Hello,

We sell home appliances online and want a robot vacuum and mop that finds its way by lidar, with a dock that empties its dust and washes and dries its mop pads. We plan 50,000 sets a year. The landed cost should stay under €170, so that we can sell at €499.

The dock stands in a hallway. With the robot parked and the lid shut, it may take 450 mm of width, 500 mm of depth and 600 mm of height. The robot must pass under furniture with a 115 mm gap, turn round between chair legs 420 mm apart, and cross 20 mm door sills. We need at least 5000 Pa of suction and an hour of cleaning per charge at the everyday setting. Rugs with a pile of up to 7 mm must stay dry. The dock should hold at least 2 L of dust, and 1.5 L each of clean and dirty water.

Most of our returns come from parcels dropped on the way and from customers who can't get a machine working. The set should weigh no more than 12 kg dry and survive a drop of 80 cm in its carton. Customers must be able to set it up without tools, and change pads, brushes and filter with nothing more than a screwdriver.

It runs on 230 V with a rated input of 870 W, from European household sockets. The plug has two 4.8 mm pins, 19 mm apart, and no earth. The set must meet EN 60335 for household appliances. Remember that water and mains will share one housing, in homes with children and pets.

Please tell us early if any of this can't be met.

Kind regards,
Product management

# The design

**What the brief comes down to**

- Driving: a 3.6 kg robot, 35 N, must climb into its dock by itself.
- Emptying: an 800 W suction motor pulls up to 0.2 bar on the dust chamber.
- Shipping: heavy parts inside the dock must survive the drop.
- Water: spills must not reach the mains parts.

**1. A round body, so that it can turn between chair legs**

A square-fronted body 350 mm wide sweeps its corners 247 mm from the axle, so it needs 495 mm to turn. The legs leave 420. A round body of 350 mm turns about its own middle. The pads reach furthest, 187 mm from the centre, which makes 374 mm. The soft side brush reaches further, but bends.

**2. Turning pads, and no water aboard**

A dragged cloth would need a moving scrubber in the dock. Two motor-driven pads of 128 mm scrub themselves on fixed ribs in a wash tray. The dock wets them, which saves the robot a tank and a pump. In return, the robot must come back when the pads run dry.

A screw lifts both pads by 10.5 mm. They are 2 mm thicker than their room, so they hang 8.5 mm over the floor, 1.5 mm above a 7 mm pile if they are level.

**3. One gear family for six drives**

Six bought gear motors would be simpler to design, but the price aim favours our own trains: 23 gears from seven moulds, with plain brushed motors. Module 0.7 stages of 46:12 give 56:1 in three steps. The roller takes two stages, 11.5:1.

| Drive | Needs | Has |
|---|---|---|
| Wheel, 70 mm | 35 N x sin 30° x 0.035 m / 2 = 0.31 N m, briefly, over the ramp's 5 mm lip; the lifted pads' drag on the ramp comes on top and is to be tested | 0.3 N m rated, 0.6 peak |
| Mop | about 3 N of pressure (estimate) x 0.045 m = 0.14 N m, with friction 1 and all on one pad | 0.2 N m |
| Roller | to be tested on carpet | 0.08 N m, 0.2 peak |
| Side brush | to be tested | 0.04 N m, or 0.56 N at 72 mm |
| Pad lift | about 4 N of weight (estimate) | about 28 N from 0.015 N m on an M4 screw, friction 0.2 |

At peak torque a wheel gear's tooth carries 0.6 N m / 16.1 mm = 37 N. Over 4 x 0.7 mm, with a form factor of 0.35, that is 38 MPa. Acetal yields at about 65 MPa, so it bears this. The nylon pinion that drives it is weaker when damp and still to be worked out; the life of both is to be tested.

**4. Wheels and roller follow the floor**

Each wheel's gear case is its swing arm, pivoted 66 mm ahead of the axle. It drops 24°, or 28 mm, under a tension spring. The steel axle runs in a 696 ball bearing beside the wheel and a plain bush at its far end.

The roller rides on a deck pivoted 52 mm behind it, which can rise 6° and sink 2°. A snap-on guard has a 45° skid in front, so that a rug edge lifts the deck.

**5. A tower over the parking bay**

Tanks beside the robot would make the dock 369 + 2 x 86 = 541 mm wide, over the 450 allowed. We put two tanks and the dust bag above the bay, with the pumps, suction motor and power parts on a shelf between. The tower is 396 mm wide.

The robot reverses in, so its rear pads land in the tray. The ramp holds wheels and caster on one plane, tilted 4°. It lifts off two pegs, so it can be packed flat beside the tower.

**6. Dust goes to a bag**

A washable cup saves bags, but the customer meets the dust each time. A 2.5 L bag closes it in. Suction opens a flap in the robot's bin and draws the dust up a tube of 32 mm bore.

At 0.2 bar the cover over the 130 x 189 mm bag well carries about 470 N. Five ribs, 11 mm deep, hold the middle strip to about 17 MPa; ABS yields at about 40. The same force presses the cover on its gasket. The well's own walls, 2.2 mm thick, bear the same vacuum and have yet to be worked out; they may need ribs.

**7. Grit stays out of the pumps, and water out of the mains**

An air pump evacuates the dirty tank, which draws water up from the tray. The lift is 492 mm, or 4.8 kPa; a relief valve opens at 7 kPa. The tanks' standpipes end above the water, and a foot valve closes the clean tank's dip hose, so a lifted tank doesn't drain through its ports.

Fuse, power supply, relay and control board sit under one closed roof of flame-retardant ABS, on a kerb 9 mm high. No wire notch faces the pumps. Outside the box, mains runs in the cord and in the suction motor and its lead. That lead passes the pumps, where a leak could wet it, so an unbroken waterproof sheath, 5 mm across, covers it from the relay into the motor's stand. A leak there is to be tested. The suction motor is double insulated and the power supply is class II, as there is no earth.

**8. The suction motor sits between foam rings**

The suction motor weighs 0.96 kg. If the carton stops a drop at 50 g, it pushes with 470 N. Foam rings of about 3,240 mm² above and below spread that to 0.15 MPa. Sideways the motor meets the stand's rim after about 1 mm, without foam; the rim and the stand's three screws must be calculated for that.

**Bought parts**

Lidar, obstacle camera, 6000 Pa fan, motors, pumps, power supply, heater, blower, sensors, valves, bag and filter are bought. So is the pack: eight 18650 cells, 14.4 V and 5.2 Ah, or 75 Wh.

**Leads and hoses**

- Leads to the wheels, deck and pad carrier end on moving parts and need slack. The wheel leads pass through notches in the wheel wells, above the arms' pivots.
- The battery's lead is long enough to unplug it from below.
- The hoses outside the tanks are 6 or 7 mm across and go on from behind, before the rear shell closes.

**How the pieces are made**

- Shells, most covers, chassis, ducts and most other stiff pieces: injection-moulded ABS. Polished moulds give the visible faces their finish without paint. Draft runs along the pull, and slides form side openings.
- Machine-room pieces: ABS V0. Tanks: PP, moulded.
- Gears, arm covers, caster, and the roller's gear case and bush: acetal and PA6, moulded. The gears are gated clear of their thrust faces.
- Windows, lidar hood, slot insert and lid hinges: PC, moulded. Side brush and tyres: TPE, the tyres moulded over the hubs.
- Flaps, boot, ports and button pad: pressed silicone. Roller blades: pressed rubber.
- Foam and felt seals, and pads: die cut.
- Axles: cold headed, with the bearing seat ground. Contacts: stamped. Springs: coiled.
- Dust riser: sawn PVC tube. Boards: FR4, reflow soldered.

**Order of assembly**

1. Build the gearboxes aside.
2. Fit wheels, brush deck and caster to the chassis from below.
3. Fit side drive, mop unit, camera, fan and ducts from above.
4. Put in the battery and close the bottom cover.
5. Add main board, rear wall, top cover with lidar, bumper, bin and top panels.
6. Fit side brush and pads.
7. In the dock, stack base, liner, dryer duct, shelf and machines.
8. Add front shell and top deck, plug in hoses and leads, and close the rear shell.
9. Add rim, bag, tanks, lid, tray and ramp.

For service, the roller guard snaps off, the pads' discs hang on magnets and the filter pulls out of the bin. The side brush has one screw. The battery is behind the side brush and seven more screws.

**Check against the brief**

| Target | Verdict |
|---|---|
| Dock 450 x 500 x 600 mm | Met: 396 x 448 x 533, with robot and cord bush, or about 480 deep with the cord's bend. The open lid reaches about 740 high |
| 115 mm gap | Met: 102 as drawn; 113 with the body raised for the sills, to be measured again then |
| Turn within 420 mm | Met: 374 |
| 20 mm sills | **Missed**: the belly is 10 mm up, so about 9 mm is the limit at best; the 24 mm caster may stop sooner |
| 5000 Pa | Fan rated 6000; at the floor to be tested |
| One hour | To be tested: 75 W on average, of which drives and sensors take 49 at their ratings; the everyday setting must hold the 55 W fan and the electronics to the other 26 |
| Dry rugs, 7 mm pile | To be tested: 8.5 with level pads, less any sag. There is no rug sensor, so the camera must prove to see rugs in time, or one be added |
| 2 L dust, 1.5 L water | Met: 2.5 L; about 1.8 L in each tank, up to the level of the dirty one's sensor |
| 12 kg | Met by estimate: 10.6 |
| 80 cm drop | To be tested, once the carton's padding is designed |
| Set-up and wear parts | Met: no tools, then one screwdriver. Whether newcomers get it running is to be tried |
| 230 V, 870 W | To be tested: 800 W motor, about 61 W of 20 V loads and some 10 W of losses would come to 871 W if all ran at once, so the board switches the 30 W heater off while the dock empties, which leaves about 841 |
| Plug | Met: two 4.8 mm pins at 19 mm |
| EN 60335 | To be tested, with leaks, and with children's fingers and pets at the openings in mind |
| €170 | Not costed; shared gears, brushed motors and unpainted ABS serve it, but parts, moulds and freight must be priced before release |

The sill is our main open point. Raising the whole body 11 mm would bring the turret to 113 mm, leave 2 mm under furniture and need longer wheel travel. Before release the body must go up all the same, which puts the belly at 21 mm; wheels, caster, roller deck, side brush and pad lift have to be worked out anew and tested for a 20 mm edge, with their drive and grip, and the dock's dust port and charging contacts must rise with the body. The model doesn't have this yet: its body is still at the old height.

Two more weak spots remain. The roller's last stage runs acetal on acetal, so its wear needs a test. The dock lid's stop has a lever of only 4 mm, so a hard push on the open lid loads it heavily; it must get a longer one.

design.py (build123d, millimetres) builds the pieces and their assembly, and ends with product, the parts list, where each made piece names the folder of its shop programs. Its other words: bodies: what moves as one, the first standing still; joins: how the copies of a body hold; joints: a tree, each at 0 in the pose drawn; stops: copies that meet at the end of a range; couples: gears, screws, belts and cables; followers: pushed along until they touch; springs: their two ends; cables: drawn only; order: each copy with the way it comes from, and how far; show: about six seconds of the product at work; beside: lies by the product; bends: pressed aside as the other moves; yearly: how many are made in a year; spec: the ratings, loads, sizes and flows of such a product; drives: what moves each axis. Part 1 of 5:

FILE: design.py
"""Lidar robot vacuum and mop, parked in its self-emptying, pad-washing dock."""
from functools import cache
from math import acos, asin, atan2, cos, degrees, hypot, pi, radians, sin, sqrt, tan

from build123d import *


# ---- Mouldings and screws
DRAFT = 0.6
SLOPE = tan(radians(DRAFT))
SHUT_OFF = 3.5                                          # draft of a window's edges, beside which the mould's halves shut on each other
WALL, DOCK_WALL = 2, 2.5
ROOT_R, DOCK_ROOT_R, RIB_ROOT_R = 1, 1.2, 0.6           # inside corners; the outside of a corner has one wall more
BOSS_D, BOSS_H, PILOT_D, CLEAR_D = 6, 9, 2.3, 3.2       # for 2.9 thread-forming screws
PRESS = 0.04                                            # interference of a steel pin in plastic
HOOK_W, HOOK_T, BARB, BARB_RAMP = 8, 1.1, 0.45, 0.4
SIDES = (1, -1)                                         # the robot's left is +x


def both(*spots):
    """Each spot, and its mirror image on the other side."""
    return [(side * x, *rest) for x, *rest in spots for side in SIDES]


def polar(radius, angle):
    """A place on the robot's plan, by its angle from straight ahead."""
    return radius * sin(radians(angle)), -radius * cos(radians(angle))


# ---- Robot body: x across, y backward, origin on the floor between the wheels
BODY_R, PANEL_R, CHASSIS_R = 175, 165, 168
BELLY_Z, FLOOR_Z, COVER_Z, PANEL_Z = 10, 20, 76, 81      # undersides of bottom cover, chassis, top cover, panels
BELLY_TOP, FLOOR_TOP, COVER_TOP, PANEL_TOP = (z + WALL for z in (BELLY_Z, FLOOR_Z, COVER_Z, PANEL_Z))
FRONT_SEAM, REAR_SEAM, SEAM_GAP = -51, 48, 0.6
REAR_WALL_Y, REAR_WALL_Z = 7, 17.5
BUMPER_ARC, STRIP_ARC, STRIP_TOP, BUMPER_TRAVEL = 89, 78, 21, 4
BUMPER_END = polar(BODY_R, BUMPER_ARC)[1] - 0.8
BUMPER_WALL, LIP_Z, LIP_TOP, END_ROUND = 2.4, 78.4, 80.6, 3
WINDOW_W, WINDOW_H, WINDOW_Z, WINDOW_T = 106, 37, 52.5, 1.3
FRAME_W, FRAME_H = 49, 24
TURRET_Y, TURRET_D, TURRET_TOP, TURRET_HOLE_D, TURRET_BROW, TURRET_POSTS = -56, 76, 102, 89, 92.5, 6
BUTTON_Y, BUTTON_L, BUTTON_W, BUTTON_PITCH = -129, 36, 17, 18
SLOT_Y, SLOT_L, SLOT_W = 126, 120, 28
REAR_WINDOW_W, REAR_WINDOW_H, REAR_WINDOW_Z = 70, 16, 61
GRILLE_X, GRILLE_Z, GRILLE_PITCH, GRILLE_SLOTS = (42, 82), 43, 4, 6
STRIP_SCREWS = [polar(168.5, a) for a in (22, -22, 58, -58)]
STRIP_PINS = both(polar(163, 50))
STRIP_SEAT = FLOOR_Z - 0.3
BUMPER_SPRING_X, BUMPER_SPRING_Y, BUMPER_SPRING_L, BUMPER_SPRING_D = 30, -168, 22, 6
BUMPER_SPRING_Z = FLOOR_TOP + 3.3
FLAG_X, BUMP_SWITCH_Y = 96, -126
FLAG_END = BUMP_SWITCH_Y - BUMPER_TRAVEL / 2                     # a flag cuts its switch's beam at half the travel
COVER_SCREWS = [(-78, -72), (110, -98), *both((158, 26), (108, 122))]
BELLY_SCREWS = [(-78, -87), (88, -116), (26, -107), *both((158, -4), (122, 46))]
REAR_WALL_SCREWS = [polar(166, a) for a in (180, 116, -116)]
FRONT_HOOKS = [(70, -60, 1), (30, -150, -1), (122, -86, -1)]     # x, y, the way along y that the barb faces
REAR_HOOKS = both((124, 54, -1), (84, 128, 1))
LID_AXIS, LID_HINGE_X, LID_HINGE_W, LID_OPEN = (60, 79), 142.5, 10, 99
LID_MAGNET, MAGNET_D, MAGNET_H = (-88, -40), 6, 3
BELLY_FRONT_R, BELLY_NOSE_R, BELLY_NOSE_X = 155.5, 165, 37.5

# ---- Gearing: one family of spur gears serves wheels, mops, side brush and roller
MODULE, PINION_TEETH, WHEEL_TEETH, ROLLER_TEETH, SHIFT, BACKLASH = 0.7, 12, 46, 36, 0.3, 0.14
STAGE = MODULE * (PINION_TEETH + WHEEL_TEETH) / 2
ROLLER_STAGE = MODULE * (PINION_TEETH + ROLLER_TEETH) / 2
TRAIN, ROLLER_TRAIN = 3 * STAGE, STAGE + ROLLER_STAGE
GEAR_W, PINION_W, OUTPUT_W = 3.5, 5, 4
FIRST_Z, SECOND_Z, OUTPUT_Z = 2.6, 7.1, 11.5             # from the motor's face
CASE_H, ROLLER_CASE_H, CASE_R, NOSE_R, CASE_WALL = 16, 12, 19.5, 14.5, 1.8
CASE_SCREWS = [(9, 17), (9, -17), (2.5 * STAGE, 17.6), (2.5 * STAGE, -17.6)]
ROLLER_CASE_SCREWS = [(9, 17), (9, -17), (32.5, 16.2), (32.5, -16.2)]
FLAT_FACE, ROLLER_FACE = (2, 6.2, 3, 17), (2.3, 10, 2.5, 16)     # shaft, bearing boss, thread and hole spacing of the 33 mm motors, and of size 385
GEAR_PIN_D, LEAD_IN = 2, 0.4
GATE_POST_R, ROLLER_GATE_POST_R = 4.8, 7.2               # the gears are gated on a post, clear of their thrust faces
SOCKET_HUB_D, SOCKET_END, HEXAGON, BUSH_END, KEEPER_H = 12, 27.5, 8, 26, 2.4

# ---- Wheels
TRACK, WHEEL_D, WHEEL_W, RIM_D, TREAD_BLOCKS = 236, 70, 18, 60, 20
ARM_X, ARM_RISE, ARM_PIVOT, ARM_SWING = 128.5, 10.5, (-66, 16.5), 24
PIVOT_PIN_X, PIVOT_PIN_L, PIVOT_D, STOP_PEG_D = 95, 55, 4, 5.4
ARM_SPRING_X, ARM_SPRING_Y, ARM_SPRING_Z, ARM_SPRING_L, ARM_SPRING_D = 143, -58, 68, 80, 6.5
TONGUE_W, TONGUE_L, TONGUE_T, TONGUE_EYE_D, TONGUE_EYE = 4, 5, 2, 2, 2      # a spring's rear hook hangs in this tongue; its eye lies so far ahead of the hanger
WELL_X, WELL_Y, WELL_ROOF = (101, 150), (-78.5, 39), 72
DROP_SWITCH, DROP_LEVER_PIVOT, DROP_LEVER_L, DROP_LEVER_SWING = (154.6, -43), (-38, 18.6), 26, 10
AXLE_D, AXLE_SEAT_D, AXLE_JOURNAL_D, AXLE_SHOULDER, AXLE_END, BEARING_Z = 6, 5, 4, -8, -18.5, -4.5
CASTER_Y, CASTER_D, CASTER_TRAIL, CASTER_ROOF = -128, 24, 5, 32

# ---- Roller deck, bin and air path
ROLLER_Y, ROLLER_D, ROLLER_X, ROLLER_SQUARE, ROLLER_BLADES = -26, 40, (-88, 76.5), 6, 5
ROLLER_Z = ROLLER_D / 2
DECK_X, HOOD_Y, HOOD_Z, DECK_PIVOT, DECK_LIFT, ROLLER_LEAN = (-95, 81), (-49.2, -3), (5, 43), (26, 16), 6, 20
DECK_DROP = 2                                            # degrees that the deck can sink below a level floor: 1.8 at the roller
DECK_SCREWS = [(-45, 38.5), (-8, 38)]                    # y, z
THROAT_X, THROAT_Z = 41, (24, 41.6)
SQUARE_LAND, SQUARE_TAPER = 2.5, 15                      # the roller's drive: its straight length, and the angle of its tip
GUARD_HOOK_X, GUARD_HOOK_L, GUARD_RIM = 55, 5.5, 3.2
SKID_TOP, SKID_LAND, SKID_SLOPE = 13, 0.9, 45            # the guard's front is a skid that ends above the belly, so that a rug or a sill lifts the deck
SKID_TIP = HOOD_Y[0] - GUARD_RIM, SKID_TOP - SKID_LAND
SKID_BACK = [(HOOD_Y[0] + 0.2, SKID_TOP), (HOOD_Y[0] + 6.8, HOOD_Z[0])]      # y, z; the deck's walls lie on it
BIN_X, BIN_Y, BIN_NOSE_Y, BIN_STEP_Z, BIN_TOP, BIN_WALL = 76.5, (7.8, 47), -16.2, 50, 75, 1.8
FILTER_X, FILTER_Z, FILTER_SEAT = 50, (44, 70), 46
PORT_X, PORT_Y = 18, (24, 46)
FLAP_STUDS, FLAP_Y, FLAP_T = both((10, 21.5)), 19, 1.8
INLET_PEGS, INLET_PEG_D = [(x, 3) for x in (-30, 0, 30)], 3
FAN_Y, FAN_D, FAN_TOP, FAN_OUTLET_TURN = 97, 76, 56, 43
FAN_SCREWS = [(43, 84), (-43, 84), (24, 133)]
FAN_DUCT_SCREWS, FAN_DUCT_Z = both((40, 62)), 57.5

# ---- Side brush and mops
SIDE_BRUSH, SIDE_BRUSH_R, SIDE_TRAIN_TURN = (-106, -104), 72, -30
BRUSH_HUB_R, BRUSH_HUB_Z, BRUSH_TIP_Z, BRUSH_TURN, BRUSH_HOUSE_R = 8, 7.5, -0.4, 105, 11.5
MOP, MOP_D, MOP_PAD_T, MOP_TRAIN_TURN, MOP_LIFT = (66, 104), 128, 4, -30, 10.5
PAD_SQUEEZE = 2                                          # the free pad, a pile on a springy spacer knit, stands so far below the wheels
MOP_RIB_R = 35                                           # the ribs of a lifted disc turn inside the rear wall's flange
BRIDGE_H, BRIDGE_T = 6.5, 3
GUIDE_PINS, GUIDE_PIN_Z, SLEEVE_TOP, LIFT_Y, LIFT_NUT_Z, LIFT_MOTOR_Z, LIFT_PITCH = both((18, 151)), 16.2, 50, 150, 34, 37.5, 0.7

# ---- Robot electrics
BATTERY_X, BATTERY_Y, BATTERY_SIDE, BATTERY_ROOF = (-56, 79), -78, 38, 51
BATTERY_SOCKET, BATTERY_SOCKET_W, BATTERY_SOCKET_L = (84.5, -72), 6.8, 10.4
BOARD_Z, BOARD_T = 65.5, 1.6
BOARD_OUTLINE = [(side * x, y) for side in SIDES for x, y in [(38, -97), (44, -86), (102, -86), (102, -128), (94, -134), (48, -153)][::side]]
BOARD_SCREWS = [(52, -91), (-52, -91), (13, -121), (72, -130)]
SOCKET_PEGS = [(x, -90.9) for x in (63.65, 68.35, 82)]       # Micro-Fit 3.0
SOCKETS = {"battery": (82, -86, 0), "charge": (93.5, -86, 0), "fan": (66, -86, 0), "mops": (-62.5, -86, 0), "lift": (-76, -86, 0), "rear": (-92.5, -86, 0),       # x, y of the mouth, turn from facing back
           "roller": (28, -97, 0), "lidar": (-16, -97, 0), "left wheel": (102, -112, -90), "right wheel": (-102, -112, 90),
           "camera": (8, -153, 180), "side brush": (-13, -153, 180), "left cliffs": (24, -153, 180), "right cliffs": (-26, -153, 180)}
SENSOR_SEAT = COVER_Z - BOSS_H
LIDAR_SCREWS = both((30, TURRET_Y - 27), (30, TURRET_Y + 27))
CAP_SCREWS, CAP_SEAT = [*both((50, TURRET_Y - 14)), (-44, TURRET_Y + 28)], COVER_Z
HOOD_SCREWS, HOOD_TOP = both((20, 0)), 98.5
CAMERA_SCREWS = both((12, -139))
CLIFF_SENSORS = [(22, -155, 8), (-22, -155, -8), (157.5, 15, 90), (-157.5, 15, 90)]      # x, y, turn
IR_SENSORS = [(20, 160, 0), (-20, 160, 0), (-157.5, -16, 96)]                             # docking transceivers, wall sensor
SPEAKER = (58, 141, -22)
WIRE_HOLES = both((38, -108), (158, 37), (158.5, -31))
CONTACT_X, CONTACT_Y, CONTACT_Z, CONTACT_SCREW_Y, CONTACT_W, CONTACT_T, CONTACT_H = 44, 168, 35, 157, 12, 0.5, 12
CONTACT_PEG, CONTACT_PEG_D = 6.5, 2                      # beside its screw, a peg keeps each contact from turning

# ---- Dock: the tower's front is y = 0
TOWER_W, TOWER_D, TOWER_H, TOWER_R, TOWER_SEAM, TOWER_LEAN, SHELL_WALL = 396, 242, 530, 58, 135, 0.4, 2.8
BAY_X, BAY_TOP, BAY_R, BAY_EDGE_R, JAMB_Y = 184.5, 199, 22, 2, 46
LINER_X, LINER_Y, LINER_TOP, LINER_R = 183.5, (44, 170.5), 198, 92
BASE_TOP, BASE_FRONT = 20, 19
RAMP_FRONT, RAMP_X, RAMP_R, RAMP_LIP = -183, 197, 50, 5
CROWN_X, BROW_Y, RAMP_EDGE_Z = 130, -150, (7, 16)
TREAD_X, TREAD_PITCH, TREAD_RIBS = (106, 160), 9, 10
KERB_H, KERB_Y, KERB_FUNNEL, RIDGE_H, CHOCK_H, CHOCK_Y = 4, (-52, -12, 27), 7, 2, 5, 19.5      # y on the parked robot
KERB_W, KERB_ROOT, KERB_SLOPE = 2, -0.8, 10              # ahead of the funnel each kerb runs down into the ramp's face at this angle
DOCK_LID_X, DOCK_LID_Y, DOCK_LID_Z, DOCK_LID_R, NOTCH_W = 176, (10.5, 220), (523.5, 533), 55, 42
LIGHT_SLOTS, LIGHT_SLOT_Y = [(-57, -9), (-4, 24), (29, 57)], 22
PARKED_Y, PARKED_Z, PARKED_TILT = -14, 24, 4
RAMP_PEGS = both((62, 6))
LINER_SCREWS = both((189, 84), (160, 154))
FEET = both((168, 205), (160, 60))
RISER, RISER_D, RISER_WALL, RISER_TOP = (100, 192), 36, 2, 452
DUCT_SCREWS, DUCT_SEAT = [(-28, 22), (29.5, 27), (16, 112.5), (74, 97.5), (64, 188.5), (115, 216)], 5
SHELF_Z = LINER_TOP + BOSS_H
SHELF_TOP = SHELF_Z + DOCK_WALL
SHELF_SEAT = SHELF_TOP + BOSS_H
SHELF_SCREWS = [(-150, 58), (-112, 138), (150, 58), (30, 140)]
SHELF_PROP = (0, 80)
LINER_GATE, RIM_GATE, TANK_GATE_Y, RAMP_GATE_X = (0, 95), (0, 228), 100, 100       # the piece beside each gate has a pocket for its stub
GATE_POCKET_D, GATE_POCKET = 9, 0.8
SHELF_POSTS = [(-20, 44), (-110, 166)]
FRONT_TABS = both((60, 19))
REAR_SCREW_X, REAR_SCREW_Y, REAR_SCREW_Z = 125, 230, (BASE_TOP + 6, SHELF_TOP + 6)
TOP_Z, LEDGE_Z = 516.5, 519                              # undersides of the top deck and of the rim's ledge
FRONT_TOP_SCREWS, REAR_TOP_SCREWS = both((100, 13.5)), both((130, 228.5))
DOCK_HINGE, KNUCKLE_X, LUG_W, TAIL_L, DOCK_LID_OPEN = (225, 527), (94, 116), 6, 6.2, 95
BAG_WELL, WELL_FLOOR, WELL_WALL, WELL_DRAFT = (35, 165, 26, 215, 38), 322, 2.2, 0.8       # x0, x1, y0, y1, r
BAG_RIB_T, BAG_RIB_H = 1.6, 11                           # the bag cover's ribs bear the emptying motor's vacuum
TANK_X, TANK_W, TANK_Y, TANK_STEP_Y, TANK_STEP_Z, TANK_TOP = (-117, -20), 86, (28, 202), 177, 473, 518
TANK_PORTS, TANK_PLAY, HANDLE_AXIS, BAIL_X, RELIEF_Y = both((13, 189)), 0.6, (115, 524.5), (43.3, 47.3), 140
TRAY_LEVEL, CLEAN_LEVEL, DIRTY_LEVEL, BAG_SENSOR = (-42, 28), 335, 486, (100, 153)       # x, z; z; z; x, y
STANDPIPE_TOP, DIP_Y, TANK_SEAL_GAP = TANK_TOP - 20, 159, 2.1
SUCTION, SUCTION_D, STAND_TOP = (100, 94), 104, 275.5
STAND_SCREWS = [(SUCTION[0] + 64 * cos(radians(a)), SUCTION[1] + 64 * sin(radians(a))) for a in (0, 120, 240)]
POWER_BOX, FUSE_WING, POWER_BOX_TOP = (-180, -52, 38, 152), (-135, 216), 268
POWER_BOX_SCREWS = [(-46, 64), (-129, 180), (-120, 32)]
SUPPLY_SCREWS, RELAY_SCREWS, FUSE_SCREWS = [(-170, 70), (-90, 70)], [(-70, 48), (-70, 90)], [(-160, 176), (-160, 208)]
DOCK_BOARD, DOCK_BOARD_SCREWS = (-170, -62, 98, 146), [(-165, 103), (-67, 103), (-165, 141), (-67, 141)]
DOCK_SOCKETS = {"supply": (-152, 104), "relay": (-80, 104), "deck": (-143, 140), "tray": (-130, 140), "dryer": (-116, 140), "contacts": (-103, 140),
                "pumps": (-91, 140), "beacon": (-79, 140)}
PUMPS = [(-26, 100), (20, 100)]                           # feed pump, air pump
DRYER_X, DRYER_Y, DRYER_MOUTH, DRYER_SCREWS = 26, (186, 216), (44, 56), both((34, 201))
BLOWER_SCREWS, HOSE_HOLE = both((46, 201)), (-82, 198)
DOCK_CONTACT_Z, DOCK_CONTACT_SCREW_Z, BEACON_Z = 62, 107, 96
TRAY_FLOOR, TRAY_BACK, TRAY_WALL, TRAY_RIM = (23.2, 22), 167.2, 2.4, (6, 14)      # floor and rim, front and back; the rim over the pads' plane
SUMP, SUMP_FLOOR = (-22, 22, 128, 163), 6
NOZZLES, DRAIN_Z = both((30, 46)), 38
STRAINER_Y, CORD = 149, (-108, 230)
PLUG_D, PLUG_FLATS, PLUG_PIN_D, PLUG_PITCH = 36.5, 32, 4.8, 19       # CEE 7/17

# ---- Frames
ROBOT = Location((0, PARKED_Y, PARKED_Z), (PARKED_TILT, 0, 0))


def arm_frame(side):
    """A wheel's gearbox: the origin on the motor's face, x toward the axle, z along the shafts."""
    along = Vector(0, cos(radians(ARM_RISE)), -sin(radians(ARM_RISE)))
    return Plane(Vector(side * ARM_X, 0, WHEEL_D / 2) - along * TRAIN, x_dir=along, z_dir=(side, 0, 0))


def upright_frame(x, y, turn):
    """A gearbox that lies on the chassis with its motor on top and its output at x, y."""
    toward_motor = Vector(cos(radians(turn)), sin(radians(turn)), 0)
    return Plane(Vector(x, y, FLOOR_TOP + WALL + CASE_H) + toward_motor * TRAIN, x_dir=-toward_motor, z_dir=(0, 0, -1))


ARMS = [arm_frame(side) for side in SIDES]
MOPS = [upright_frame(*MOP, MOP_TRAIN_TURN), upright_frame(-MOP[0], MOP[1], 180 - MOP_TRAIN_TURN)]
SIDE_DRIVE = upright_frame(*SIDE_BRUSH, SIDE_TRAIN_TURN)
ROLLER_WAY = Vector(0, sin(radians(ROLLER_LEAN)), -cos(radians(ROLLER_LEAN)))
ROLLER_DRIVE = Plane(Vector(DECK_X[1], ROLLER_Y, ROLLER_Z) - ROLLER_WAY * ROLLER_TRAIN, x_dir=ROLLER_WAY, z_dir=(1, 0, 0))
UPRIGHTS = [*MOPS, SIDE_DRIVE]
GEARBOXES = [*ARMS, *UPRIGHTS]
FAN_OUTLET = Plane((-10, 113, 48), x_dir=(cos(radians(FAN_OUTLET_TURN)), sin(radians(FAN_OUTLET_TURN)), 0),
                   z_dir=(-sin(radians(FAN_OUTLET_TURN)), cos(radians(FAN_OUTLET_TURN)), 0))
STOP_PEG = ARMS[0].from_local_coords((2 * STAGE, 0, 0))
STOP_PEG_LOW = ARM_PIVOT[1] + (STOP_PEG.Z - ARM_PIVOT[1]) * cos(radians(ARM_SWING)) - (STOP_PEG.Y - ARM_PIVOT[0]) * sin(radians(ARM_SWING))
HUMP_Y = BIN_NOSE_Y - 2.8
HUMP_Z = DECK_PIVOT[1] + (HOOD_Z[1] - DECK_PIVOT[1] + (DECK_PIVOT[0] - HUMP_Y) * sin(radians(DECK_LIFT))) / cos(radians(DECK_LIFT))


def on_plan(frame, spots):
    """Where spots of a gearbox lie on the robot's plan."""
    return [tuple(frame.from_local_coords((x, y, 0)))[:2] for x, y in spots]


def in_frame(frame, y, z):
    """Where a place in the robot's side view lies in a gearbox that stands on edge."""
    return tuple(frame.to_local_coords(Vector(0, y, z)))[:2]


def parked(x, y, z):
    """A point of the robot, in the dock's frame."""
    return tuple(round(v, 3) for v in (ROBOT * Pos(x, y, z)).position)


# ======== Sketches and features

def poly(*corners):
    """A closed outline through (x, y) corners; a third number rounds that corner."""
    face = Face(Wire.make_polygon([c[:2] for c in corners]))
    for x, y, r in (c for c in corners if len(c) > 2 and c[2] > 0):
        face = face.fillet_2d(r, [face.vertices().sort_by_distance((x, y, 0))[0]])
    return face if face.normal_at().Z > 0 else -face


def rect(x0, x1, y0, y1, r=0):
    return poly((x0, y0, r), (x1, y0, r), (x1, y1, r), (x0, y1, r))


def disc(d, x=0, y=0):
    return Face(Wire.make_circle(d / 2, Plane((x, y, 0))))


def merged(*faces):
    return faces[0].fuse(*faces[1:]).clean().faces()[0]


def lobes(*circles):
    """Circles (x, y, r) in a row, each joined to the next by its tangents."""
    faces = [disc(2 * r, x, y) for x, y, r in circles]
    for (x0, y0, r0), (x1, y1, r1) in zip(circles, circles[1:]):
        way, spread = atan2(y1 - y0, x1 - x0), acos((r0 - r1) / hypot(x1 - x0, y1 - y0))
        touch = lambda x, y, r, turn: (x + r * cos(way + turn), y + r * sin(way + turn))
        faces.append(poly(touch(x0, y0, r0, spread), touch(x0, y0, r0, -spread), touch(x1, y1, r1, -spread), touch(x1, y1, r1, spread)))
    return merged(*faces)


def stadium(length, width, x=0, y=0, upright=False):
    dx, dy = (0, (length - width) / 2) if upright else ((length - width) / 2, 0)
    return lobes((x - dx, y - dy, width / 2), (x + dx, y + dy, width / 2))


def hexagon(flats):
    return poly(*[(flats / sqrt(3) * cos(k * pi / 3), flats / sqrt(3) * sin(k * pi / 3)) for k in range(6)])


def pad(face, z0, z1, draft=DRAFT, on=Plane.XY):
    """The outline extruded from z0 to z1, narrowing by the draft as it goes."""
    solid = Solid.extrude(face.moved(Pos(0, 0, z0)), (0, 0, z1 - z0))
    if draft:
        sides = [f for f in solid.faces() if abs(f.normal_at().Z) < 0.01]
        solid = solid.draft(sides, Plane((0, 0, z0), z_dir=(0, 0, z1 - z0)), draft)
    return solid.moved(on.location)


def pad_x(face, x0, x1, draft=0):
    """A (y, z) outline extruded across."""
    return pad(face, x0, x1, draft, Plane.YZ)


def pad_y(face, y0, y1, draft=0):
    """An (x, z) outline extruded from y0 to y1."""
    return pad(face, -y0, -y1, draft, Plane.XZ)


def block(x0, x1, y0, y1, z0, z1, r=0, draft=DRAFT):
    return pad(rect(x0, x1, y0, y1, r), z0, z1, draft)


def box(x0, x1, y0, y1, z0, z1, r=0):
    return block(x0, x1, y0, y1, z0, z1, r, 0)


def peg(x, y, z0, z1, d, draft=DRAFT, on=Plane.XY):
    """A round post, d across at z0."""
    start = Plane((x, y, z0), z_dir=(0, 0, z1 - z0))
    height = abs(z1 - z0)
    solid = Solid.make_cone(d / 2, d / 2 - height * tan(radians(draft)), height, start) if draft else Solid.make_cylinder(d / 2, height, start)
    return solid.moved(on.location)


def rod(x, y, z0, z1, d, on=Plane.XY):
    return peg(x, y, z0, z1, d, 0, on)


def rod_x(y, z, x0, x1, d, draft=0):
    return peg(y, z, x0, x1, d, draft, Plane.YZ)


def rod_y(x, z, y0, y1, d, draft=0):
    return peg(x, z, -y0, -y1, d, draft, Plane.XZ)


def bore(x, y, z0, z1, d, land=5):
    """A long moulded bore: a straight land in the middle, with draft toward both mouths."""
    a, b, r = (z0 + z1 - land) / 2, (z0 + z1 + land) / 2, d / 2
    return turned((0, z0), (r + (a - z0) * SLOPE, z0), (r, a), (r, b), (r + (z1 - b) * SLOPE, z1), (0, z1)).moved(Pos(x, y))


def turned(*profile, arc=None):
    """An (r, z) profile revolved about z: all round, or between two angles from straight ahead."""
    start, end = arc or (180, 540)
    return Solid.revolve(poly(*profile).moved(Plane.XZ.location), end - start, Axis.Z).rotate(Axis.Z, start - 90)


def flipped(solid):
    return solid.mirror(Plane.YZ)


def pair(*solids):
    """Features on the left side, with their mirror images on the right."""
    return [*solids, *map(flipped, solids)]


def common(solid, *others):
    for other in others:
        solid = (solid & other).solids()[0]
    return solid


def rounded(solid, r, level, axis=Axis.Z):
    """The solid with the edges of its end at this level rounded."""
    return solid.fillet(r, solid.edges().filter_by_position(axis, level - 0.01, level + 0.01))


def footed(solid, r, level, axis=Axis.Z):
    """The solid with a fillet all round its root, where it stands on a plate at this level."""
    up = axis.direction * (1 if solid.center().dot(axis.direction) > level else -1)
    plate = Solid.extrude(Face.make_rect(1000, 1000, Plane(axis.direction * level, z_dir=up)), up * -20)
    return rounded(solid.fuse(plate).solid(), r, level, axis).cut(plate).solid()


def stepped(tub, step, r, step_r):
    """A tub with a step taken out of its floor; r rounds the edges of floor and step, step_r the corner under the step."""
    tub = tub.cut(step.fillet(step_r, step.edges().group_by(Axis.Z)[-1])).solid()
    riser = min(tub.faces().filter_by(Axis.Y, tolerance=2), key=lambda face: abs(face.center().Y - tub.center().Y))
    tub = tub.fillet(r + 0.5, [e for e in riser.edges() if e.bounding_box().size.Z > r])
    return rounded(tub, r, tub.bounding_box().min.Z)


def roots(part, *floors):
    """The edges in which walls stand on these faces of one plane."""
    plane = Plane(floors[0])
    of_walls = {e for face in part.faces() if plane.to_local_coords(face.center()).Z > 0.2 for e in face.edges()}
    return [e for floor in floors for e in floor.edges() if e in of_walls]


def cut(*solids):
    add(list(solids), mode=Mode.SUBTRACT)


def holes(spots, z0, z1, d=CLEAR_D):
    cut(*[rod(x, y, z0, z1, d) for x, y, *_ in spots])


def bosses(spots, root, tip, entry=None):
    """Screw bosses from a wall's face. The screw enters at the tip, or at `entry` from the wall's far side."""
    way = 1 if tip > root else -1
    add([peg(x, y, tip, root, BOSS_D, -DRAFT) for x, y, *_ in spots])
    if entry is None:
        holes(spots, tip, root - way * 0.3, PILOT_D)
    else:
        holes(spots, entry, tip + way, PILOT_D)


def pillars(spots, back, root, tip):
    """Tall bosses, cored out from the back of the wall that they stand on."""
    neck = tip - BOSS_H - 1
    add([peg(x, y, neck, root, 8.4, -DRAFT) for x, y in spots])
    cut(*[peg(x, y, neck - 1.6, back, 5, -DRAFT) for x, y in spots])
    bosses(spots, neck, tip)


def wells(spots, back, root, tip, on=Plane.XY):
    """Screw wells that are open at the wall's back; the head bears one wall short of the tip."""
    seat = tip - WALL * (1 if tip > root else -1)
    add([peg(x, y, tip, root, 9.6, -DRAFT, on) for x, y in spots])
    cut(*[peg(x, y, seat, back, 6.6, -DRAFT, on) for x, y in spots], *[rod(x, y, seat, tip, CLEAR_D, on) for x, y in spots])


def hook(x, y, way, root, catch):
    """A snap hook whose barb faces along y and catches at the level `catch`, on a ramp, so that it pulls off again."""
    on = 1 if catch > root else -1
    return pad_x(poly((y - way * 0.06, root), (y, catch), (y + way * BARB, catch + on * BARB_RAMP), (y + way * BARB, catch + on * (BARB_RAMP + 0.4)), (y - way * 0.3, catch + on * 2),
                      (y - way * (HOOK_T - 0.08), catch + on * 2), (y - way * HOOK_T, root)), x - HOOK_W / 2, x + HOOK_W / 2)


def contact_post(x, y, root, seat, on=Plane.XY):
    """A seat beside a contact's boss, with the peg that enters its second hole."""
    way = 1 if seat > root else -1
    add([peg(x, y, seat, root, 3.4, -DRAFT, on), rod(x, y, seat, seat + way * 1.5, CONTACT_PEG_D, on)])


def gear_outline(teeth, shift, gap_on_x=False):
    """Involute teeth at 20 degrees, with a tooth on +x, or a gap."""
    pitch_r = MODULE * teeth / 2
    base_r, tip_r, root_r = pitch_r * cos(radians(20)), pitch_r + MODULE * (1 + shift), pitch_r - MODULE * (1.25 - shift)
    involute = lambda r: tan(acos(base_r / max(r, base_r))) - acos(base_r / max(r, base_r))
    thick = MODULE * (pi / 2 + 2 * shift * tan(radians(20))) - BACKLASH / 2
    half = lambda r: thick / (2 * pitch_r) + involute(pitch_r) - involute(r)
    edges, foot_r = [], max(base_r, root_r)
    for k in range(teeth):
        spot = lambda r, side, tooth=k: Vector(r, 0).rotate(Axis.Z, degrees(2 * pi * (tooth + gap_on_x / 2) / teeth + side * half(r)))
        flank = lambda side: [spot(r, side) for r in (foot_r, (foot_r + tip_r) / 2, tip_r)]
        edges += [Edge.make_three_point_arc(*flank(-1)), Edge.make_line(spot(tip_r, -1), spot(tip_r, 1)), Edge.make_three_point_arc(*flank(1)[::-1])]
        gap = [spot(foot_r, 1), spot(root_r, 1), spot(root_r, -1, k + 1), spot(foot_r, -1, k + 1)]
        edges += [Edge.make_line(a, b) for a, b in zip(gap, gap[1:]) if (a - b).length > 0.001]
    return Face(Wire(edges))


# ======== Robot: chassis and covers

def well_plan(grow=0):
    """The left wheel well; its front corner steps in over the pivot's outer saddle."""
    (x0, x1), (y0, y1), r = WELL_X, WELL_Y, 2 + grow
    return poly((x0 - grow, y0 - grow, r), (131, y0 - grow, 20 + grow), (147.4 + grow, -75.5 - grow, r + 1), (147.4 + grow, -61.7 - grow / 3, 4 - grow),
                (x1 + grow, -58.5 - grow / 3, r), (x1 + grow, y1 + grow, r), (x0 - grow, y1 + grow, r))


def battery_plan(grow=0):
    half = BATTERY_SIDE / 2 + 0.6 + grow
    return rect(BATTERY_X[0] - 0.8 - grow, BATTERY_X[1] + 10 + grow, BATTERY_Y - half, BATTERY_Y + half, 2 + grow)


def battery_socket_plan(grow=0, ends=0):
    x, y = BATTERY_SOCKET_W / 2 + grow, BATTERY_SOCKET_L / 2 + grow + ends
    return rect(-x, x, -y, y)


def chassis_wells(low, wall=0):
    """The wells for wheels, battery and caster, inside or one wall further out."""
    dome = lambda plan, roof: rounded(pad(plan, low, roof + wall), ROOT_R + wall, roof + wall)
    return [*pair(dome(well_plan(wall), WELL_ROOF)), dome(battery_plan(wall), BATTERY_ROOF), dome(disc(46.5 + 2 * wall, 0, CASTER_Y), CASTER_ROOF)]


def chassis_rooms():
    """What is open toward the floor: the wells, the roller's hump with the throat's window, and slots for the arms' pegs and the bumper's bosses."""
    low = FLOOR_Z - 1
    window = lambda x0, x1, y0, y1, top, r=0: block(x0, x1, y0, y1, top, low, r, -SHUT_OFF)
    return [*chassis_wells(low), rounded(block(-BIN_X, BIN_X, HUMP_Y, 5, low, HUMP_Z), ROOT_R, HUMP_Z),
            window(-BIN_X - 4, BIN_X + 4, HUMP_Y - 1, 3.4, HUMP_Z), window(-THROAT_X - 3.5, THROAT_X + 3.5, 0, 7.8, HUMP_Z),
            *pair(window(148, 157, STOP_PEG.Y - 3.3, STOP_PEG.Y + 8.8, STOP_PEG.Z + STOP_PEG_D / 2)),
            *[window(x - 4.4, x + 4.4, y - 12, y + BUMPER_TRAVEL + 3.8, 32, 2) for x, y in STRIP_SCREWS]]


def lead_notches():
    """In the wheel wells' inner shoulders, for the motors' leads."""
    return pair(block(97, 110, -72, -52, 59, COVER_Z, 2, -SHUT_OFF))


def tongue_windows():
    """Over the tongues of the springs' hangers, where the hooks go in."""
    half, hanger = TONGUE_W / 2 + 0.5, ARM_SPRING_Y + ARM_SPRING_L
    return pair(block(ARM_SPRING_X - half, ARM_SPRING_X + half, hanger - TONGUE_L - 0.5, hanger + 0.1, ARM_SPRING_Z + TONGUE_T / 2, COVER_Z, draft=-SHUT_OFF))


def saddle_slot(y, z, x0, x1):
    """A seat for a 4 mm pivot, open toward the bottom cover."""
    r = PIVOT_D / 2 + 0.1
    return pad_x(lobes((y, z, r), (y, z - 8, r + 0.15)), x0, x1)


def make_chassis():
    lean = (COVER_Z - FLOOR_TOP) * SLOPE
    spring_end = BUMPER_SPRING_Y + BUMPER_SPRING_L
    spring_hook = ARM_SPRING_Y + ARM_SPRING_L
    with BuildPart() as chassis:
        with BuildSketch(Plane.XY.offset(FLOOR_Z)):
            Circle(BODY_R - 3.4)
            add(rect(-BODY_R, BODY_R, -BODY_R, REAR_WALL_Y), mode=Mode.SUBTRACT)
            Circle(CHASSIS_R)
        extrude(amount=WALL)
        # front wall, open for the camera, the bumper's flags, the side drive and the wall sensor
        add(turned((CHASSIS_R - 4, FLOOR_Z), (CHASSIS_R, FLOOR_Z), (CHASSIS_R, FLOOR_TOP), (CHASSIS_R - lean, COVER_Z), (CHASSIS_R - 2.4 + lean, COVER_Z),
                   (CHASSIS_R - 2.4, FLOOR_TOP, ROOT_R), (CHASSIS_R - 4, FLOOR_TOP), arc=(-96, 96)))
        cut(block(-37, 37, -BODY_R, -155, FLOOR_TOP, COVER_TOP, draft=-DRAFT), block(-BODY_R, -155, -27, -7, 55, COVER_TOP, draft=-DRAFT),
            block(-135, -FLAG_X, -145, -102, FLOOR_TOP, COVER_TOP, draft=-DRAFT),
            *pair(block(FLAG_X - 3, FLAG_X + 3, -150, -125, BOARD_Z, COVER_TOP, draft=-DRAFT), block(140, BODY_R, -73, -47, FLOOR_TOP, COVER_TOP, draft=-DRAFT)))
        add(pair(block(WELL_X[1] + 0.5, 160, -47.2, -45, FLOOR_TOP, WELL_ROOF)))        # beside the arms' pivots it turns in to the wheel wells
        # wells
        housings = [*chassis_wells(FLOOR_TOP, WALL), block(-BIN_X - 3.2, BIN_X + 3.2, HUMP_Y, BIN_Y[1] + 3.4, FLOOR_TOP, COVER_Z, 4)]
        add([common(footed(housing, ROOT_R, FLOOR_TOP), peg(0, 0, FLOOR_TOP, COVER_TOP, 2 * CHASSIS_R - 1)) for housing in housings])
        cut(rounded(block(-BIN_X - 0.3, BIN_X + 0.3, BIN_Y[0] - 0.3, BIN_Y[1] + 0.5, FLOOR_TOP, COVER_TOP, 2, -DRAFT), ROOT_R, FLOOR_TOP),
            rounded(block(-BIN_X - 0.58, BIN_X + 0.58, BIN_NOSE_Y - 0.4, 20, HUMP_Z + WALL, COVER_TOP, 2, -DRAFT), ROOT_R, HUMP_Z + WALL),
            block(-56, 56, 40, 55, 40, COVER_TOP, draft=-DRAFT))
        cut(*chassis_rooms())
        # openings: roller deck and its arms, emptying port, spring and wire ways
        cut(box(-98.3, 98.3, -55.8, 4.9, FLOOR_Z, FLOOR_TOP + ROOT_R), *pair(box(90, 95.4, 0, 32, FLOOR_Z, FLOOR_TOP)),
            box(-PORT_X - 2, PORT_X + 2, FLAP_Y - 1, PORT_Y[1], FLOOR_Z, FLOOR_TOP, 2),
            *pair(box(131, 146.6, -72, spring_hook, WELL_ROOF - 1, COVER_Z, 2)), *lead_notches(),
            pad(battery_socket_plan(0.05).moved(Pos(*BATTERY_SOCKET)), BATTERY_ROOF - 1, COVER_Z, 0))
        add([block(BATTERY_X[1] + 0.6, BATTERY_X[1] + 2.2, y - 3, y + 3, BATTERY_ROOF, 34) for y in (BATTERY_Y - 17, BATTERY_Y + 17)])
        # hangers for the arm springs, saddles for the arms and the deck
        add(pair(block(ARM_SPRING_X - 3, ARM_SPRING_X + 3, spring_hook, spring_hook + 3, WELL_ROOF, ARM_SPRING_Z - 4),
                 box(ARM_SPRING_X - TONGUE_W / 2, ARM_SPRING_X + TONGUE_W / 2, spring_hook - TONGUE_L, spring_hook + 2, ARM_SPRING_Z - TONGUE_T / 2, ARM_SPRING_Z + TONGUE_T / 2, 1.5),
                 block(PIVOT_PIN_X - 1.8, WELL_X[0] - 0.1, ARM_PIVOT[0] - 4.4, ARM_PIVOT[0] + 4.4, FLOOR_Z, BELLY_TOP + 0.3),
                 block(147.5, 151.8, ARM_PIVOT[0] - 4.2, ARM_PIVOT[0] + 4.2, FLOOR_Z, BELLY_TOP + 0.3),
                 block(95.4, WELL_X[0] - 0.1, DECK_PIVOT[0] - 4.4, DECK_PIVOT[0] + 4.4, FLOOR_Z, BELLY_TOP + 0.3)))
        cut(*pair(saddle_slot(*ARM_PIVOT, PIVOT_PIN_X - 0.2, PIVOT_PIN_X + PIVOT_PIN_L + 0.2), saddle_slot(*DECK_PIVOT, 94, WELL_X[0] + 1),
                  rod(ARM_SPRING_X, spring_hook - TONGUE_EYE, ARM_SPRING_Z - TONGUE_T, WELL_ROOF, TONGUE_EYE_D)), *tongue_windows())
        # channels for the bumper's springs, slots for its pins
        add(pair(block(BUMPER_SPRING_X - 5, BUMPER_SPRING_X + 5, -160, spring_end + 1.8, FLOOR_TOP, FLOOR_TOP + 7)))
        cut(*pair(block(BUMPER_SPRING_X - 3.3, BUMPER_SPRING_X + 3.3, -165, spring_end - 0.03, FLOOR_TOP, FLOOR_TOP + 8, draft=-DRAFT)),
            *[pad(lobes((x, y + 0.3, 2.3), (x, y + BUMPER_TRAVEL - 0.3, 2.3)), FLOOR_Z, FLOOR_TOP, 0) for x, y in STRIP_PINS])
        # seats for the caster's stem, the mop guides and the lift nut
        add([peg(0, CASTER_Y, CASTER_ROOF + WALL, 45, 8.4), *[peg(x, y, FLOOR_Z, GUIDE_PIN_Z - 1.2, 8) for x, y in GUIDE_PINS],
             peg(0, LIFT_Y, FLOOR_TOP, LIFT_NUT_Z, 9), peg(0, LIFT_Y, FLOOR_Z, 16, 8)])
        cut(peg(0, CASTER_Y, CASTER_ROOF, 43, PIVOT_D + 0.36), *[rod(x, y, GUIDE_PIN_Z, FLOOR_TOP, PIVOT_D - PRESS) for x, y in GUIDE_PINS],
            rod(0, LIFT_Y, LIFT_NUT_Z - 6, LIFT_NUT_Z, 5), peg(0, LIFT_Y, LIFT_NUT_Z, 17.5, 4.6))
        # screw bosses
        bosses(COVER_SCREWS + FAN_SCREWS, FLOOR_TOP, FLOOR_TOP + BOSS_H)
        bosses(BELLY_SCREWS + REAR_WALL_SCREWS + both(DROP_SWITCH), FLOOR_TOP, FLOOR_TOP + 6.5, entry=FLOOR_Z)
        bosses(CAMERA_SCREWS, CASTER_ROOF + WALL, CASTER_ROOF + WALL + BOSS_H)
        bosses(both((CONTACT_X, CONTACT_SCREW_Y)), FLOOR_TOP, CONTACT_Z)
        for side in SIDES:
            contact_post(side * CONTACT_X, CONTACT_SCREW_Y + CONTACT_PEG, FLOOR_TOP, CONTACT_Z)
        bosses(BOARD_SCREWS[:2], BATTERY_ROOF + WALL, BOARD_Z)
        pillars(BOARD_SCREWS[2:3], CASTER_ROOF, CASTER_ROOF + WALL, BOARD_Z)
        pillars(BOARD_SCREWS[3:], FLOOR_Z, FLOOR_TOP, BOARD_Z)
        pillars(FAN_DUCT_SCREWS, FLOOR_Z, FLOOR_TOP, FAN_DUCT_Z)
        add(pair(box(WELL_X[1] + 0.2, DROP_SWITCH[0] - 2.95, DROP_SWITCH[1] + 4, DROP_SWITCH[1] + 16, FLOOR_Z - 3, FLOOR_Z)))      # the drop switches lie along these ribs
        # holes for the brush and mop bushes, the gearboxes' screws, and wires
        side_screws = on_plan(SIDE_DRIVE, CASE_SCREWS)
        holes([SIDE_BRUSH, *both(MOP)], FLOOR_Z, FLOOR_TOP, 19)
        holes(side_screws[:2] + [s for mop in MOPS for s in on_plan(mop, CASE_SCREWS)] + WIRE_HOLES, FLOOR_Z, FLOOR_TOP, 7)
        holes(side_screws[2:], FLOOR_Z, FLOOR_TOP)
    return chassis.part


def belly_plan(inset=0):
    """The bottom cover: round in front, with bays for the cliff sensors and the side brush, wide at the wheels, scalloped round the mop pads."""
    with BuildSketch() as plan:
        Circle(CHASSIS_R - inset)
        add(rect(-BODY_R, BODY_R, -BODY_R, -75 + inset), mode=Mode.SUBTRACT)
        Circle(BELLY_FRONT_R - inset)
        add([disc(2 * (BELLY_NOSE_R - inset)) & rect(inset - BELLY_NOSE_X, BELLY_NOSE_X - inset, -BODY_R, 0), disc(2 * (BRUSH_HOUSE_R - inset), *SIDE_BRUSH)])
        add(rect(-BODY_R, BODY_R, 54.5 - inset, BODY_R), mode=Mode.SUBTRACT)
        with Locations(*both(MOP)):
            Circle(MOP_D / 2 + 1.5 + inset, mode=Mode.SUBTRACT)
    return plan.face()


def cliff_frame(x, y, turn):
    return Plane(Location((x, y, BELLY_TOP), (0, 0, turn)))


def belly_notches():
    """In the rim, for the arms' outer saddles."""
    return pair(block(146.5, 153, ARM_PIVOT[0] - 5, ARM_PIVOT[0] + 5, BELLY_TOP, FLOOR_Z, draft=-SHUT_OFF))

def make_bottom_cover():
    pivot_low, cliffs = ARM_PIVOT[1] - PIVOT_D / 2 - 0.1, [cliff_frame(*s) for s in CLIFF_SENSORS]
    with BuildPart() as cover:
        add(pad(belly_plan(), FLOOR_Z, BELLY_Z, 2))
        cut(pad(belly_plan(1.8), FLOOR_Z, BELLY_TOP, 2))
        # collars round the caster and the emptying port, pockets for the cliff sensors
        add([peg(0, CASTER_Y, BELLY_TOP, 14.1, 45, 0), block(-PORT_X - 1.8, PORT_X + 1.8, PORT_Y[0] - 1.8, PORT_Y[1] + 1.8, BELLY_TOP, FLOOR_Z, 4),
             *[pad(rect(-11.6, 11.6, -5.6, 5.6), 0, 3, 0, frame) for frame in cliffs]])
        cut(rod(0, CASTER_Y, BELLY_Z, 15, 40), block(-PORT_X, PORT_X, *PORT_Y, BELLY_Z, FLOOR_Z, 2.5), rod(*SIDE_BRUSH, BELLY_Z, BELLY_TOP, 17),
            *[pad(rect(-10, 10, -4 + PRESS / 2, 4 - PRESS / 2), 0, 3, 0, frame) for frame in cliffs], *[pad(rect(-8, 8, -2.5, 2.5, 2), -WALL, 0, 0, frame) for frame in cliffs],
            box(-96, 98.5, -53.5, 1.5, BELLY_Z, BELLY_TOP, 2), *pair(box(106, 149.5, -47, WELL_Y[1], BELLY_Z, BELLY_TOP, 3)),
            *belly_notches())
        # keepers under the pivots, and the stops of the dropped wheels
        add(pair(box(PIVOT_PIN_X, WELL_X[0] - 0.5, ARM_PIVOT[0] - 1.8, ARM_PIVOT[0] + 1.8, BELLY_TOP, pivot_low),
                 box(147.4, PIVOT_PIN_X + PIVOT_PIN_L, ARM_PIVOT[0] - 1.8, ARM_PIVOT[0] + 1.8, BELLY_TOP, pivot_low),
                 box(96, WELL_X[0] - 0.5, DECK_PIVOT[0] - 1.8, DECK_PIVOT[0] + 1.8, BELLY_TOP, DECK_PIVOT[1] - PIVOT_D / 2 - 0.1),
                 block(150, 152.5, STOP_PEG.Y + 1, STOP_PEG.Y + 9, BELLY_TOP, STOP_PEG_LOW - STOP_PEG_D / 2)))
        add([block(x0, x0 + 1.4, BATTERY_Y - 14, BATTERY_Y + 14, BELLY_TOP, BELLY_TOP + 6) for x0 in (BATTERY_X[0] - 1.7, BATTERY_X[1] + 0.3)])
        wells(BELLY_SCREWS, BELLY_Z, BELLY_TOP, FLOOR_Z)
    return cover.part


def hook_slot(x, y, way):
    return box(x - HOOK_W / 2 - 0.3, x + HOOK_W / 2 + 0.3, y + way * 0.05, y - way * (HOOK_T + BARB + 0.2), COVER_Z, COVER_TOP)


COVER_MAGNET_Z = PANEL_Z - 2 * MAGNET_H - 0.2


def make_top_cover():
    """The inner cover; its raised rear edge is the grey rim."""
    rim_arc = degrees(asin(REAR_WALL_Y / BODY_R)) + 90
    with BuildPart() as cover:
        with BuildSketch(Plane.XY.offset(COVER_Z)):
            Circle(CHASSIS_R - 0.6)
        extrude(amount=WALL)
        add(turned((PANEL_R + 0.8, COVER_Z), (168, COVER_Z), (168.1, 79.4), (171.1, 79.4), (171.3, 73.5), (172.5, 73.5), (172.5, COVER_Z), (BODY_R, COVER_Z),
                   (BODY_R - 0.1, PANEL_Z + 0.6, 4), (PANEL_R + 1, PANEL_Z + 0.6), arc=(rim_arc, 360 - rim_arc)))
        # ribs that the panels and the lid lie on, saddles for the lid's hinges
        add([turned((158, COVER_TOP), (159.4, COVER_TOP), (159.3, PANEL_Z), (158.1, PANEL_Z)),
             *pair(box(58, 150, FRONT_SEAM - 2.4, FRONT_SEAM - 1, COVER_TOP, PANEL_Z), box(58, 150, FRONT_SEAM + 2, FRONT_SEAM + 3.4, COVER_TOP, PANEL_Z),
                   box(20, 21.4, -156, -112, COVER_TOP, PANEL_Z), box(70, 71.4, 60, 140, COVER_TOP, PANEL_Z),
                   box(LID_HINGE_X - LID_HINGE_W / 2 - 4.6, LID_HINGE_X + LID_HINGE_W / 2 + 4.6, LID_AXIS[0] - 4, LID_AXIS[0] + 4, COVER_TOP, PANEL_Z)),
             box(-110, 110, REAR_SEAM + 2, REAR_SEAM + 3.4, COVER_TOP, PANEL_Z)])
        cut(*pair(pad_x(lobes((*LID_AXIS, 1.95), (LID_AXIS[0], PANEL_TOP, 2)), LID_HINGE_X - LID_HINGE_W / 2 - 3.3, LID_HINGE_X + LID_HINGE_W / 2 + 3.3),
                  box(LID_HINGE_X - LID_HINGE_W / 2 - 0.5, LID_HINGE_X + LID_HINGE_W / 2 + 0.5, 42, LID_AXIS[0] + 4.6, COVER_Z, PANEL_TOP),
                  box(FLAG_X - 1.3, FLAG_X + 1.3, -150, FLAG_END + BUMPER_TRAVEL + 0.5, COVER_Z, PANEL_TOP)))
        # openings for bin, lidar, buttons and snap hooks
        cut(box(-BIN_X - 0.9, BIN_X + 0.9, BIN_NOSE_Y - 0.7, BIN_Y[1] + 0.9, COVER_Z, COVER_TOP, 2), rod(0, TURRET_Y, COVER_Z, COVER_TOP, 69),
            *[rod(0, BUTTON_Y + way * BUTTON_PITCH / 2, COVER_Z, COVER_TOP, 7) for way in SIDES],
            *[hook_slot(*spot) for spot in both(*FRONT_HOOKS) + REAR_HOOKS])
        # sockets over the mop guides, which also stop the lift
        add([peg(x, y, SLEEVE_TOP + MOP_LIFT, COVER_Z, 7.4, -DRAFT) for x, y in GUIDE_PINS])
        cut(*[peg(x, y, SLEEVE_TOP + MOP_LIFT, COVER_TOP, PIVOT_D + 0.2, -DRAFT) for x, y in GUIDE_PINS])
        wells(COVER_SCREWS, PANEL_Z, COVER_Z, FLOOR_TOP + BOSS_H)
        bosses(LIDAR_SCREWS + IR_SENSORS + [SPEAKER], COVER_Z, SENSOR_SEAT)
        # ribs that aim the sensors and the speaker, a cup for the lid's magnet
        add([block(-8, 8, 2.7, 3.93, SENSOR_SEAT, COVER_Z, draft=-DRAFT).moved(Location((x, y, 0), (0, 0, turn))) for x, y, turn in IR_SENSORS + [SPEAKER]])
        add(rod(*LID_MAGNET, COVER_MAGNET_Z - 1.2, COVER_Z, MAGNET_D + 3))
        holes([LID_MAGNET], COVER_MAGNET_Z, COVER_TOP, MAGNET_D + 0.06)
        add([rod(x, y, CAP_SEAT - 1.5, COVER_Z, 12) for x, y in CAP_SCREWS])
        holes(CAP_SCREWS, CAP_SEAT, COVER_TOP, 9)
        bosses(CAP_SCREWS, CAP_SEAT - 1.5, CAP_SEAT - 8, entry=CAP_SEAT)
    return cover.part


def panel(y0, y1, x0=-PANEL_R):
    """A slice of the round top, with its outer edge eased."""
    top = turned((0, PANEL_Z), (PANEL_R, PANEL_Z), (PANEL_R, PANEL_TOP, 1), (0, PANEL_TOP))
    return common(top, box(x0 - (x0 == -PANEL_R), BODY_R, y0, y1, PANEL_Z - 1, PANEL_TOP + 1))


def turret_hole():
    return rod(0, TURRET_Y, PANEL_Z, PANEL_TOP, TURRET_HOLE_D)


@cache
def make_left_front_panel():
    with BuildPart() as front:
        add(panel(-BODY_R, FRONT_SEAM - SEAM_GAP / 2, SEAM_GAP / 4))
        cut(turret_hole(), pad(stadium(BUTTON_L + 0.8, BUTTON_W + 0.8, 0, BUTTON_Y, upright=True), PANEL_Z, PANEL_TOP, 0))
        add([hook(*spot, PANEL_Z, COVER_Z - 0.03) for spot in FRONT_HOOKS])
    return front.part


def make_right_front_panel():
    with BuildPart() as front:
        add(make_left_front_panel())
        mirror(about=Plane.YZ, mode=Mode.REPLACE)
    return front.part


def make_bin_lid():
    with BuildPart() as lid:
        add(panel(FRONT_SEAM + SEAM_GAP / 2, REAR_SEAM - SEAM_GAP / 2))
        cut(turret_hole())
        # stiffening ribs, cheeks that set the hinges, a ring for the magnet
        add([*[box(-130, 130, y, y + 1.2, PANEL_Z - 2.5, PANEL_Z) for y in (-4, 34)],
             *pair(*[box(LID_HINGE_X + way * (LID_HINGE_W / 2 + 0.05), LID_HINGE_X + way * (LID_HINGE_W / 2 + 1.2), 28, 42, PANEL_Z - 2, PANEL_Z) for way in SIDES]),
             rod(*LID_MAGNET, PANEL_Z - 2.5, PANEL_Z, MAGNET_D + 2.2)])
        holes([LID_MAGNET], PANEL_Z - 2.5, PANEL_Z, MAGNET_D + 0.06)
    return lid.part


def make_lid_hinge():
    """A gooseneck that swings round the rear panel's edge, and stops under it past upright; the origin is on its pivot, z across the robot."""
    inner, outer, under_lid = 12.7, 16.3, PANEL_Z - LID_AXIS[1]
    with BuildPart() as hinge:
        with BuildSketch(mode=Mode.PRIVATE) as sketch:
            Circle(outer)
            Circle(inner, mode=Mode.SUBTRACT)
            add(rect(-outer, 2, -outer, under_lid), mode=Mode.INTERSECT)
            add([rect(-1.8, 1.8, 0.3 - outer, 0).rotate(Axis.Z, LID_OPEN - 91), rect(-32, -inner - 0.5, under_lid - 2.5, under_lid)])
        profile = sketch.face()
        add([solid for way in SIDES for solid in (pad(profile, 0, way * LID_HINGE_W / 2), peg(0, 0, 0, way * (LID_HINGE_W / 2 + 3), 3.7))])
    return hinge.part


def make_rear_panel():
    with BuildPart() as rear:
        add(panel(REAR_SEAM + SEAM_GAP / 2, BODY_R))
        cut(pad(stadium(SLOT_L + 0.3, SLOT_W + 0.3, 0, SLOT_Y), PANEL_Z, PANEL_TOP, 0))
        add([hook(*spot, PANEL_Z, COVER_Z - 0.03) for spot in REAR_HOOKS])
    return rear.part


def make_slot_insert():
    """The dark dish in the rear panel."""
    with BuildPart() as dish:
        add([pad(stadium(SLOT_L + 5, SLOT_W + 5), 0, PANEL_Z - COVER_TOP, 0), pad(stadium(SLOT_L, SLOT_W), 0, PANEL_TOP - COVER_TOP - 0.1, 1)])
        cut(pad(stadium(SLOT_L - 2.4, SLOT_W - 2.4), PANEL_TOP - COVER_TOP, 1.6, 15))
    return dish.part


def make_button_pad():
    """A soft two-key pad whose stems stand on the main board's switches."""
    flange, top = PANEL_Z - COVER_TOP, PANEL_TOP - COVER_TOP
    with BuildPart() as keys:
        with BuildSketch():
            SlotOverall(BUTTON_L + 5, BUTTON_W + 5, rotation=90)
        extrude(amount=flange)
        with BuildSketch():
            SlotOverall(BUTTON_L, BUTTON_W, rotation=90)
        extrude(amount=top + 0.2)
        fillet(keys.edges().group_by(Axis.Z)[-1], 0.6)
        with BuildSketch():
            SlotOverall(BUTTON_L - 3, BUTTON_W - 3, rotation=90)
        extrude(amount=flange, mode=Mode.SUBTRACT)
        for way in SIDES:
            add(peg(0, way * BUTTON_PITCH / 2, flange, BOARD_Z + BOARD_T + 5.3 - COVER_TOP, 4.5, 2))
            cut(peg(0, way * BUTTON_PITCH / 2, top + 0.2, top - 0.1, 9, 60))
    return keys.part


def turret_cone(depth=0, top=TURRET_TOP):
    return peg(0, 0, COVER_TOP, top, TURRET_D + 1.6 - 2 * depth, 2.2)


def make_turret_cap():
    ears = [(x, y - TURRET_Y) for x, y in CAP_SCREWS]
    with BuildPart() as cap:
        add(turret_cone())
        fillet(cap.edges().sort_by(Axis.Z)[-1], 1.5)
        cut(turret_cone(2.5, TURRET_TOP - WALL))
        posts = [block(-2.1, 2.1, 30, 45, COVER_TOP, TURRET_BROW, draft=-1).rotate(Axis.Z, 360 * k / TURRET_POSTS) for k in range(TURRET_POSTS)]
        cut(rod(0, 0, COVER_TOP, TURRET_BROW, 2 * TURRET_D).cut(*posts))
        # the flange shows as a sunk ring; its ears are hidden by the panels, and it is open at the back for the bin
        add(rod(0, 0, COVER_TOP, COVER_TOP + 2.4, TURRET_HOLE_D + 4).cut(turret_cone(), box(-50, 50, BIN_NOSE_Y - TURRET_Y - 4, 50, COVER_TOP, PANEL_Z)))
        add([pad(lobes((x * 0.86, y * 0.86, 4.5), (x, y, 4.5)), COVER_TOP, COVER_TOP + 2.4, 0) for x, y in ears])
        add([peg(x, y, COVER_TOP, CAP_SEAT, 8.6) for x, y in ears])
        holes(ears, CAP_SEAT + 1.6, PANEL_Z, 6)
        holes(ears, CAP_SEAT, PANEL_Z)
    return cap.part


def make_lidar_hood():
    """The red hood on the lidar's turning head; the laser and the camera look out through its two ports."""
    foot = COVER_TOP + 1
    with BuildPart() as hood:
        add(peg(0, 0, foot, HOOD_TOP, 67, 1))
        fillet(hood.edges().sort_by(Axis.Z)[-1], 2)
        cut(peg(0, 0, foot, HOOD_TOP - 1.5, 64, 1), *[rod_y(x, 87, 25, 40, 8) for x in (-11, 11)])
        wells(HOOD_SCREWS, HOOD_TOP, HOOD_TOP - 1.5, HOOD_TOP - 5)
    return hood.part


def bumper_skin(depth=0, top=LIP_TOP):
    """The bumper's outer face, or a face that lies so deep under it."""
    return peg(0, 0, BELLY_Z, top, 2 * (BODY_R - depth))


def window_outline(grow=0):
    return rect(-WINDOW_W / 2 - grow, WINDOW_W / 2 + grow, WINDOW_Z - WINDOW_H / 2 - grow, WINDOW_Z + WINDOW_H / 2 + grow, 17 + grow)


def corner_round(u, z):
    """What is taken off an upper corner at u, z to round it."""
    return rect(u - END_ROUND, u + 1, z - END_ROUND, z + 1).cut(disc(2 * END_ROUND, u - END_ROUND, z - END_ROUND)).faces()[0]


def strip_corners(arc):
    return pair(pad_y(corner_round(0, STRIP_TOP), -BODY_R - 9, -PANEL_R).rotate(Axis.Z, arc))


def strip_room():
    return pad(poly((0, 0), *[polar(3 * BODY_R, a) for a in (-STRIP_ARC, 0, STRIP_ARC)]), 0, STRIP_TOP, 0).cut(*strip_corners(STRIP_ARC))


def behind_bumper():
    return block(-2 * BODY_R, 2 * BODY_R, BUMPER_END, BODY_R, PANEL_Z, 0)
